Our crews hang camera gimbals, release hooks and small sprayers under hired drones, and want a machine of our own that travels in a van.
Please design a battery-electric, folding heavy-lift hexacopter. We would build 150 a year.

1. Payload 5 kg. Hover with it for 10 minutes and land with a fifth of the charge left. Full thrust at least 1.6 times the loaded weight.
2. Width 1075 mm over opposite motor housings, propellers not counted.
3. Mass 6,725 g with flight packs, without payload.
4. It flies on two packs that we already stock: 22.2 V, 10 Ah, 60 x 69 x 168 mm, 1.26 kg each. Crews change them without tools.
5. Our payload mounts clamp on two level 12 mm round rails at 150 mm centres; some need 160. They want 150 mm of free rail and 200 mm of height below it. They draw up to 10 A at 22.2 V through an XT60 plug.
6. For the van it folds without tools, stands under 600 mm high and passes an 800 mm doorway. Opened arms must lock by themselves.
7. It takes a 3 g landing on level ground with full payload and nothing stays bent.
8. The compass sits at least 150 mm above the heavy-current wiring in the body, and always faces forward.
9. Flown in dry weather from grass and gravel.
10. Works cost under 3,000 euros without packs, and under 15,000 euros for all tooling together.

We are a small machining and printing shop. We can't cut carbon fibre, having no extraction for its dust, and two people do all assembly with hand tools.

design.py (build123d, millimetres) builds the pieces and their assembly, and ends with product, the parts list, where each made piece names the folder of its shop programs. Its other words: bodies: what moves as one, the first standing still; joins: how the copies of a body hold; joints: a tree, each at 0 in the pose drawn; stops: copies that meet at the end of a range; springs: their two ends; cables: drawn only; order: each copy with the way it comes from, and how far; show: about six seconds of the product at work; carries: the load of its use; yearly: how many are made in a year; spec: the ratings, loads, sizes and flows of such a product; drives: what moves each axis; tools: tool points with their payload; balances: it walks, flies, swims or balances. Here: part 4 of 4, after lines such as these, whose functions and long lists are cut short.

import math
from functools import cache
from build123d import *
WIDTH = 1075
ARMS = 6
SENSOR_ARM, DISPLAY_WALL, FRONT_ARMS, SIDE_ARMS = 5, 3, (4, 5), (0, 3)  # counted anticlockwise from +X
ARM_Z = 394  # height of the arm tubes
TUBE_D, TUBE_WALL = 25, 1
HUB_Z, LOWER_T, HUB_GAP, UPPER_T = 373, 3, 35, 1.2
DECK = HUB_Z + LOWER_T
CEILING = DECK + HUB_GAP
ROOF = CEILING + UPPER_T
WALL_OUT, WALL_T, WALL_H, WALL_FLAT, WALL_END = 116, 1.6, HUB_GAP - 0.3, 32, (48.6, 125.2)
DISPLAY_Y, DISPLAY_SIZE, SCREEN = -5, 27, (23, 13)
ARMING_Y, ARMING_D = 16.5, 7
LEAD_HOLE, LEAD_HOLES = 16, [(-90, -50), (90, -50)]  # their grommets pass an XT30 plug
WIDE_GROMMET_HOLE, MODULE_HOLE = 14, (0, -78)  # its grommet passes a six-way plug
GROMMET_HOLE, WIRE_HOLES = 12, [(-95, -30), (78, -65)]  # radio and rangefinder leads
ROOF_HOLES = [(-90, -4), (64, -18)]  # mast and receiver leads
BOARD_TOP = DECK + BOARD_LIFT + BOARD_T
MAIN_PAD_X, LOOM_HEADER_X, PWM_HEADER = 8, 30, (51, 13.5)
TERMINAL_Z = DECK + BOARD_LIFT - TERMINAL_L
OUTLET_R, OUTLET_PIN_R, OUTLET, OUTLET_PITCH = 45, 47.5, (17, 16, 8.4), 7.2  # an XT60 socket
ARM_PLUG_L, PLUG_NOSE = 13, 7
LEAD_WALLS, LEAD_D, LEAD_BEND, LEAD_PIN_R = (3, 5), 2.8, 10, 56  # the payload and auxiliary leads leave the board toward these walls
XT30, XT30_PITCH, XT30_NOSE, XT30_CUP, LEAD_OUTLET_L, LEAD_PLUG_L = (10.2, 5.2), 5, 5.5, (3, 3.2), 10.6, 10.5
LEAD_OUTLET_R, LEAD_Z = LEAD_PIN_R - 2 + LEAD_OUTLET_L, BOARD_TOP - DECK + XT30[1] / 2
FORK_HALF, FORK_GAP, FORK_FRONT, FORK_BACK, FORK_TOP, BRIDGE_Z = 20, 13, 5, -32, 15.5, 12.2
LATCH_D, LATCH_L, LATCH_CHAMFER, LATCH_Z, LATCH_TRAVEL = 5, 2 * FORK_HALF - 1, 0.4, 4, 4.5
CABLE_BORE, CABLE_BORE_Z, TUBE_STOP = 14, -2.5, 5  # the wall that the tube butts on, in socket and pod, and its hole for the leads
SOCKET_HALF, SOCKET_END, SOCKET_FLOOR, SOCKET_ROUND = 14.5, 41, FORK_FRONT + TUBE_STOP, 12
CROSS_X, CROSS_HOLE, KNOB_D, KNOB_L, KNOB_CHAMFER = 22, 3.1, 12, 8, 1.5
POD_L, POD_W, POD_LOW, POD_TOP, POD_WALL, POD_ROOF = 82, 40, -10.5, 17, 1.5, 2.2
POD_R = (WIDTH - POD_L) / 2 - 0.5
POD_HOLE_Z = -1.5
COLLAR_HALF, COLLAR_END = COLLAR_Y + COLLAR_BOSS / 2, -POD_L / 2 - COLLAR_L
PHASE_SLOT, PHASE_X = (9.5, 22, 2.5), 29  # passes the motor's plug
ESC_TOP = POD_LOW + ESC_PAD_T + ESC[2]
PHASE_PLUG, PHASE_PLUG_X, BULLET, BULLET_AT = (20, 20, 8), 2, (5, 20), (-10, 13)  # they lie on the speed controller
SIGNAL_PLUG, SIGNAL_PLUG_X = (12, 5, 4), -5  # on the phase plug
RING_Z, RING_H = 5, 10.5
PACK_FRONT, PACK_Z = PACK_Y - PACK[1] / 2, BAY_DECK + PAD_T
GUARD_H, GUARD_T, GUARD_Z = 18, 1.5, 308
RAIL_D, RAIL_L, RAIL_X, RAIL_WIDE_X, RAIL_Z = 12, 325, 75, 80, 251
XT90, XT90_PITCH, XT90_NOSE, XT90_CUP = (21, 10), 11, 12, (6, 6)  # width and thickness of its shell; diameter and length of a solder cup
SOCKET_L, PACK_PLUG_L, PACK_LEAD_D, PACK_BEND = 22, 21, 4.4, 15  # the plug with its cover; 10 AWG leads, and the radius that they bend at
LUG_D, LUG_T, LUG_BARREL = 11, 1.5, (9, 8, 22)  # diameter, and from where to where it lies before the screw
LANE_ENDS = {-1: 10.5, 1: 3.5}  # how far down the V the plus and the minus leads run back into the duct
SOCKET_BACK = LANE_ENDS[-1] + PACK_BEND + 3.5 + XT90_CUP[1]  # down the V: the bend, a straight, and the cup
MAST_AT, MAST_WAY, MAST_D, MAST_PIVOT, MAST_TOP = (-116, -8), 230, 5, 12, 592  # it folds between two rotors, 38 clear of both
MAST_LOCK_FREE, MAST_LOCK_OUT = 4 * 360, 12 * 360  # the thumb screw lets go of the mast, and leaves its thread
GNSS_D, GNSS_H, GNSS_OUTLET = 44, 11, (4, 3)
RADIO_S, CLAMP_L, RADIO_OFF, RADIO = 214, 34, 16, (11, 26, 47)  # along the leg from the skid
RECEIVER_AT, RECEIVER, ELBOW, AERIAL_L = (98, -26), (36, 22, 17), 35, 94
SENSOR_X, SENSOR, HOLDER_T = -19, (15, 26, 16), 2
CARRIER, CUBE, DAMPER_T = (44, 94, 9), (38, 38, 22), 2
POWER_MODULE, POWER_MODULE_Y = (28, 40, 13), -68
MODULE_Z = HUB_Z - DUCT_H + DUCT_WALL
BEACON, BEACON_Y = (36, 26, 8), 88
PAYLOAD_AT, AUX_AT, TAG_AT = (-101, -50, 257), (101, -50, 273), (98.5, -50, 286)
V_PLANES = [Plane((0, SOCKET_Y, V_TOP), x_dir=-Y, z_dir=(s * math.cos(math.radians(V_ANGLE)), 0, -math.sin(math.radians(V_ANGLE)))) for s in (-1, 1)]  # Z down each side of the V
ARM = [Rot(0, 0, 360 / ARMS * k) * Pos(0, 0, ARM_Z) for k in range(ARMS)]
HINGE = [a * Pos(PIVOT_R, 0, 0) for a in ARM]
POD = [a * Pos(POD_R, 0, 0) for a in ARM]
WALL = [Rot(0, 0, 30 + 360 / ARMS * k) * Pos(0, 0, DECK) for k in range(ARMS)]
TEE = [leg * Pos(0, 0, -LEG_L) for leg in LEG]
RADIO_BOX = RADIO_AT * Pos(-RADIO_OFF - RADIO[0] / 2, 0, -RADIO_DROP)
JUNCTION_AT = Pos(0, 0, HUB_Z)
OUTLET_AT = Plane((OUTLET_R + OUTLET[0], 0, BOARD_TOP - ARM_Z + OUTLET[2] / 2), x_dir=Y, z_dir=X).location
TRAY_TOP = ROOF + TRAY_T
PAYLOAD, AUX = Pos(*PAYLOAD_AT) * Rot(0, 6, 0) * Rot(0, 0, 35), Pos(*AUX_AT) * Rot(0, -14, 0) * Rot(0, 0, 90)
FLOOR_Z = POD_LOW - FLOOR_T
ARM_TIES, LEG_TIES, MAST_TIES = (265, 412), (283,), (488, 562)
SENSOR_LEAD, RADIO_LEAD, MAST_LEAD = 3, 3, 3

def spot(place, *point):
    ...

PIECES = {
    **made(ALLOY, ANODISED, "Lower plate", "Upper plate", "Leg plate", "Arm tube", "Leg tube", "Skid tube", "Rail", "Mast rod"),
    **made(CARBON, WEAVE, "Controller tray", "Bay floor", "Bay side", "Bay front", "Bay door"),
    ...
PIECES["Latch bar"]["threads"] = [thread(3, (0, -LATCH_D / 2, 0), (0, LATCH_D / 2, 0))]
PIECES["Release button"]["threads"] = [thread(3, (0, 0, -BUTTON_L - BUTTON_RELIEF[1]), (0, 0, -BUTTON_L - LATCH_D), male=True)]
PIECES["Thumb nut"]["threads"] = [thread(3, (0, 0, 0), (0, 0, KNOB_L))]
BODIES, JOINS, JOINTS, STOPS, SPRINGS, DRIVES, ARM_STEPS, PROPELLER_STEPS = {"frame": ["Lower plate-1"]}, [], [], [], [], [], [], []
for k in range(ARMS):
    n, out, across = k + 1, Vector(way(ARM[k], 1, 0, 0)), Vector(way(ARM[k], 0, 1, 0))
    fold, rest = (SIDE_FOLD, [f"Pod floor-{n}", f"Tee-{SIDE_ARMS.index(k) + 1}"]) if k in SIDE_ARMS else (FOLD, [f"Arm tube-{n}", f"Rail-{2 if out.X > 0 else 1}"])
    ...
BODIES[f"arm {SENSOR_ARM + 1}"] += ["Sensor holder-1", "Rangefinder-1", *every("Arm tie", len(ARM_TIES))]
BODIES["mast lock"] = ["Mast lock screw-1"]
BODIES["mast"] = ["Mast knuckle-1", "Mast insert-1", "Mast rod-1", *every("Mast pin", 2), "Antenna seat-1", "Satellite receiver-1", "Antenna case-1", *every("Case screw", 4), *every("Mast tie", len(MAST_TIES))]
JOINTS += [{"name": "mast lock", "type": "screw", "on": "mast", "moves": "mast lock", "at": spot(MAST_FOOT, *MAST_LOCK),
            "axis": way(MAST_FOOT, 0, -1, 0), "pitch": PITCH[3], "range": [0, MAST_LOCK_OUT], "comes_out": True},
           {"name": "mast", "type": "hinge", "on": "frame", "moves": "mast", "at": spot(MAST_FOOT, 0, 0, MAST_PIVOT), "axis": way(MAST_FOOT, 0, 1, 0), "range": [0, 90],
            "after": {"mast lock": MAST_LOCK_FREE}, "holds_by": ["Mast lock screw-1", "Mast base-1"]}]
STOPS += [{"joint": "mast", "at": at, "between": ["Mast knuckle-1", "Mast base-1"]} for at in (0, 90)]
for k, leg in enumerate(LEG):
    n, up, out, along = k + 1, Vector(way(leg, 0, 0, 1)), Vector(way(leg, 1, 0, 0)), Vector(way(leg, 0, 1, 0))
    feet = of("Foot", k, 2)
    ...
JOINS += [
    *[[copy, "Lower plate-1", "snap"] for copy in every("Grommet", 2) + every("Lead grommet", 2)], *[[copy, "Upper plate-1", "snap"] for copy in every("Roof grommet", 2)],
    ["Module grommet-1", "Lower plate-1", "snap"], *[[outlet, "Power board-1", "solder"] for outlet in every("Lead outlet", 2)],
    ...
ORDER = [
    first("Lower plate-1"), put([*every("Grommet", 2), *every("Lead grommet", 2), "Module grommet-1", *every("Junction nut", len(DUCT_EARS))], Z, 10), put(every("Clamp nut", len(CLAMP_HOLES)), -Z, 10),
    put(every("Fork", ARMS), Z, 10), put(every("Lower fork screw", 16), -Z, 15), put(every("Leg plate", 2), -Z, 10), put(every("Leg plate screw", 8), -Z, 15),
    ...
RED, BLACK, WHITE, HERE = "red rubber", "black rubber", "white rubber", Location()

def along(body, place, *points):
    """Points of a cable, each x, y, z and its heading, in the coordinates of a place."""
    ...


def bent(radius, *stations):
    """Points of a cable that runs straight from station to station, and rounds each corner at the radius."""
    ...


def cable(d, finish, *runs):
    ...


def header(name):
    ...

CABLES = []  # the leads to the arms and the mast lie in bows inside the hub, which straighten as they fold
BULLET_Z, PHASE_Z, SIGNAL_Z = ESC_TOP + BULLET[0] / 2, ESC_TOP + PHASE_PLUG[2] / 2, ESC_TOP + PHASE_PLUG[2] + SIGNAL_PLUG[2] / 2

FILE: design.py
UNDER_BOLT = [(FORK_FRONT, -3.7), (SOCKET_FLOOR + 1, -3.7), (CROSS_X, -4.8), (SOCKET_END, -4.8)]  # the signal lead's way through the socket; the supply leads lie under it
for k in range(ARMS):
    arm = f"arm {k + 1}"
    for s, colour in ((1, RED), (-1, BLACK)):
        CABLES += [cable(3.4, colour,
                         along("frame", ARM[k] * OUTLET_AT, (s * OUTLET_PITCH / 2, 0, ARM_PLUG_L, 0, 0, 1)),
                         along("frame", ARM[k], (104, s * 26, -9, 1, 0, 0), (126, s * 8, -8, 1, -s * 0.8, 0), (146, s * 2, -7, 1, 0, 0)),
                         along(arm, HINGE[k], *[(x, s * 1.8, z - 1.9, 1, 0, 0) for x, z in UNDER_BOLT]),
                         along(arm, POD[k], *[(x, s * 3.5, POD_HOLE_Z - 0.5, 1, 0, 0) for x in (COLLAR_END, TUBE_STOP - POD_L / 2)], (BULLET_AT[0] - BULLET[1] / 2, s * BULLET_AT[1], BULLET_Z, 1, s * 0.5, 0.1))),
                   cable(3.4, colour, along(arm, POD[k], (BULLET_AT[0] + BULLET[1] / 2, s * BULLET_AT[1], BULLET_Z, 1, 0, 0), (10, s * BULLET_AT[1], BULLET_Z + 2, 1, 0, 0), (21, s * 10, ESC_TOP, 1, -s * 0.3, -0.8)))]
    for y, colour in ((-6, BLACK), (0, "yellow rubber"), (6, RED)):
        CABLES += [cable(2.2, colour, along(arm, POD[k], (-22, y * 0.7, ESC_TOP, 1, 0, 0.7), (PHASE_PLUG_X - PHASE_PLUG[0] / 2, y, PHASE_Z, 1, 0, 0))),
                   cable(2.2, colour, along(arm, POD[k], (PHASE_PLUG_X + PHASE_PLUG[0] / 2, y, PHASE_Z, 1, 0, 0), (PHASE_X - 0.5, y * 0.7, POD_TOP - 2, 0.1, 0, 1), (PHASE_X - 1.5, y * 0.7, POD_TOP + RING_Z - 0.5, -0.3, 0, 1)))]
    CABLES += [cable(1.6, WHITE,
                     along("frame", ARM[k], (*PWM_HEADER, BOARD_TOP - ARM_Z, 0, 0, 1), (66, 6, 10, 1, -0.8, 0), (96, -16, 10, 1, 0, 0), (120, -2, 3, 1, 0.5, -0.5), (142, 0, -4.4, 1, 0, 0)),
                     along(arm, HINGE[k], *[(x, 0, z, 1, 0, 0) for x, z in UNDER_BOLT]),
                     along(arm, POD[k], *[(x, 2.5, POD_HOLE_Z + 3, 1, 0, 0) for x in (COLLAR_END, TUBE_STOP - POD_L / 2)], (SIGNAL_PLUG_X - SIGNAL_PLUG[0] / 2, 0, SIGNAL_Z, 1, 0, 0))),
               cable(1.6, WHITE, along(arm, POD[k], (SIGNAL_PLUG_X + SIGNAL_PLUG[0] / 2, 0, SIGNAL_Z, 1, 0, 0), (12, 2.6, SIGNAL_Z, 1, 0, -0.2), (19, 2.6, ESC_TOP, 0.2, 0, -1)))]

MODULE_FRONT, MODULE_MIDDLE = POWER_MODULE_Y - POWER_MODULE[1] / 2, MODULE_Z + POWER_MODULE[2] / 2
PACK_LEAD_X, PACK_LEAD_Y, PACK_EXIT_X = 84, -92, 40  # the pack leads pass round the guard, in at the side window, and to the pack's front
PACK_LEAD_WAYS = {-1: (11, -126, GUARD_Z - 4), 1: (6, -133, GUARD_Z + 3)}  # straight behind the plug; y and z of the bend at the guard, where the rear lead passes under the front one
for s, v, colour in ((-1, V_PLANES[0], BLACK), (1, V_PLANES[1], RED)):
    for lane, end in LANE_ENDS.items():  # the rear contact of each socket is plus; the plus leads run under the minus leads to the module, and none cross
        x, side, (straight, y, z), cover = lane * XT90_PITCH / 2, JUNCTION_AT * v.location, PACK_LEAD_WAYS[lane], SOCKET_BACK + SOCKET_L + PACK_PLUG_L
        CABLES += [cable(PACK_LEAD_D, BLACK, along("frame", HERE, *bent(PACK_BEND, spot(side, x, 0, cover), spot(side, x, 0, cover + straight), (s * PACK_LEAD_X, y, z), (s * PACK_LEAD_X, PACK_LEAD_Y, z),
                                                                        (s * PACK_EXIT_X, PACK_LEAD_Y, z), (s * PACK_EXIT_X, PACK_FRONT, z)))),
                   cable(PACK_LEAD_D, BLACK if lane > 0 else RED, along("frame", side, *bent(PACK_BEND, (x, 0, SOCKET_BACK - XT90_CUP[1]), (x, 0, end), (x - PACK_BEND - 1, 0, end))[:-1]),
                         along("frame", HERE, (s * 2.5, MODULE_FRONT, MODULE_MIDDLE + 3.5 * lane, 0, 1, 0)))]
    CABLES += [cable(8, colour, along("frame", HERE, (s * MAIN_PAD_X, MODULE_FRONT + POWER_MODULE[1], MODULE_MIDDLE, 0, 1, 0), (s * MAIN_PAD_X, -LUG_BARREL[2], TERMINAL_Z - LUG_BARREL[0] / 2, 0, 1, 0)))]


def clamped(k, s):
    """One lead of a pair, from its cup in the board's plug through the clamp and down into the grommet."""
    y, hole = s * XT30_PITCH / 2, math.hypot(*LEAD_HOLES[k])
    return along("frame", WALL[LEAD_WALLS[k]], *bent(LEAD_BEND, (LEAD_OUTLET_R + LEAD_PLUG_L + XT30_CUP[1], y, LEAD_Z), (hole, y, LEAD_Z), (hole, y, -LOWER_T - 2)))


for s, colour in ((-1, RED), (1, BLACK)):
    CABLES += [cable(LEAD_D, colour, clamped(0, s), along("frame", HERE, (-93 + s * 1.2, -50 - s * 1.7, 340, -0.1, 0, -1), (-98 + s * 1.5, -50 - s * 1.5, 285, -0.08, 0, -1)),
                     along("frame", PAYLOAD, (s * 4, 0, 0, 0, 0, -1))),
               cable(LEAD_D, BLACK, clamped(1, s), along("frame", HERE, (93 + s * 0.6, -50 + s * 1.6, 340, 0.1, 0, -1), (TAG_AT[0], TAG_AT[1] + s * 1.5, TAG_AT[2], 0, 0, -1)),
                     along("frame", AUX, (s * 4, 0, 0, 0, 0, -1)))]

MAST_SIDE, TUBE_SIDE = MAST_D / 2 + MAST_LEAD / 2 + 0.1, TUBE_D / 2 + SENSOR_LEAD / 2 + 0.1
CARRIER_Z = TRAY_TOP + DAMPER_T + CARRIER[2] / 2
CABLES += [cable(2.4, WHITE, along("frame", HERE, (s * LOOM_HEADER_X, 0, BOARD_TOP, 0, 0, 1), (s * 36, 0, CEILING - 1, 0, 0, 1), (s * CARRIER[0] / 2, 0, CARRIER_Z, -s, 0, 0))) for s in (-1, 1)]
CABLES += [
    cable(2.4, BLACK, along("frame", HERE, header("link"), (48, -18, 399, 1, 0, 0), (*ROOF_HOLES[1], CEILING + 1, 0, 0, 1), (RECEIVER_AT[0] - RECEIVER[0] / 2, RECEIVER_AT[1] + 3, ROOF + 12, 1, 0, 0))),
    cable(2, BLACK, along("frame", HERE, header("beacon"), (0, 59, 399, 0, 1, 0), (0, BEACON_Y - 8, DECK + BEACON[2], 0, 0.5, -1))),
    cable(2, BLACK, along("frame", HERE, header("display")), along("frame", WALL[DISPLAY_WALL], (52, -13, 27, 1, -0.4, 0), (88, -14, 22, 1, 0.2, -0.2), (WALL_OUT - WALL_T - 4, DISPLAY_Y, HUB_GAP / 2, 1, 0, 0))),
    cable(1.6, BLACK, along("frame", HERE, header("display")), along("frame", WALL[DISPLAY_WALL], (52, 12, 27, 1, 0.4, 0), (WALL_OUT - 11, ARMING_Y, HUB_GAP / 2, 1, 0, 0))),
    cable(3, RED, along("frame", HERE, (*MODULE_HOLE, MODULE_Z + POWER_MODULE[2], 0, 0, 1), (*MODULE_HOLE, DECK + 6, 0, 0, 1), (18, -66, 404, 1, 0.8, 0.3), (35, -46, CEILING, 0.1, 0.8, 1),
                        (CARRIER[0] / 2, -34, CARRIER_Z, -1, 0.2, 0))),
    cable(MAST_LEAD, BLACK, along("frame", HERE, header("satellite"), (-50, 34, 402, -1, 0.7, 0), (-72, 36, 402, -1, -0.4, 0), (-81, 22, 401, -0.2, -1, -0.1), (-86, 9, 398, -0.3, -1, 0),
                                    (*ROOF_HOLES[0], CEILING + 1, 0, 0, 1), (-97, -6, 448, -0.35, -0.05, 1)),
          along("mast", Pos(*MAST_AT, 0), (MAST_SIDE, 0, MAST_TIES[0], 0, 0, 1), (MAST_SIDE + 1.5, 0, 520, 0, 0, 1), (MAST_SIDE, 0, MAST_TIES[1], 0, 0, 1), (17, 0, MAST_TOP - 17, 1, 0, 0.5),
                (33, 0, MAST_TOP - 4, 0, 0, 1), (GNSS_D / 2 + GNSS_OUTLET[1], 0, MAST_TOP + 3, -1, 0, 0))),
    cable(RADIO_LEAD, BLACK, along("frame", HERE, header("radio"), (-54, -17, 405, -1, 0.1, 0.1), (-80, -22, 401, -1, -0.4, -0.5), (*WIRE_HOLES[0], DECK + 2, 0, 0, -1), (-95, -23, 340, -0.1, 0.5, -1)),
          along("frame", TEE[1], (-TUBE_SIDE - 1.5, 4, 312, 0, -0.2, -1), (-TUBE_SIDE, 0, LEG_TIES[0], 0, 0, -1)), along("frame", RADIO_BOX, (0, 0, RADIO[2] / 2, 0, 0, -1))),
    cable(SENSOR_LEAD, BLACK, along("frame", HERE, header("range"), (14, -56, 402, 1, -0.5, 0), (58, -65, 397, 1, -0.1, -0.3), (*WIRE_HOLES[1], HUB_Z + 1, 0, 0, -1), (81, -82, 358, 0.1, -1, 0), (82, -122, 360, 0.1, -1, 0)),
          along(f"arm {SENSOR_ARM + 1}", ARM[SENSOR_ARM], (200, 0, -29, 1, 0, 0.2), (235, 0, -18, 1, 0, 0.25), (ARM_TIES[0], 0, -TUBE_SIDE, 1, 0, 0), (340, 0, -TUBE_SIDE - 1, 1, 0, 0), (ARM_TIES[1], 0, -TUBE_SIDE, 1, 0, 0),
                (428, 0, -19, 1, 0, -0.6), (450, 0, -28, 1, 0, 0), (POD_R + SENSOR_X - SENSOR[0] / 2, 0, FLOOR_Z - 10, 1, 0, 0.2)))]

SPINS = {f"rotor {k + 1}": (-1) ** k * 2160 for k in range(ARMS)}
BLADES_IN = {f"blade {i // 2 + 1}{'ab'[i % 2]}": (-1) ** i * 80 for i in range(2 * ARMS)}
RELEASED = {**{f"release {k + 1}": LATCH_TRAVEL for k in range(ARMS)}, "mast lock": MAST_LOCK_FREE}
FOLDED = {f"fold {k + 1}": 60 for k in range(ARMS)}

product = {
    "name": "Folding heavy-lift hexacopter",
    "yearly": 150,
    "balances": True,
    "pieces": PIECES,
    "bodies": BODIES,
    "joins": JOINS,
    "joints": JOINTS,
    "stops": STOPS,
    "springs": SPRINGS,
    "drives": DRIVES,
    "tools": [{"on": "Rail-1", "at": [0, 0, RAIL_Z], "payload_kg": 5}],
    "carries": [{"on": ["Rail-1", "Rail-2"], "newtons": 49}],
    "cables": CABLES,
    "order": ORDER,
    "show": [
        {"move": SPINS, "seconds": 3, "steady": True},
        {"move": {**BLADES_IN, **RELEASED}, "seconds": 0.7},
        {"move": {**FOLDED, "mast": 90}, "seconds": 1.2},
        {"move": {**dict.fromkeys(FOLDED, 0), "mast": 0}, "seconds": 1.2},
        {"move": dict.fromkeys([*BLADES_IN, *RELEASED], 0), "seconds": 0.7}],
    "spec": {"grams": 6725, "volts": 22.2, "size": [WIDTH, None, None],
             "loads": [{"on": "Motor base-1", "newtons": 39, "way": [0, 0, 1]}]},  # one rotor's full thrust
}
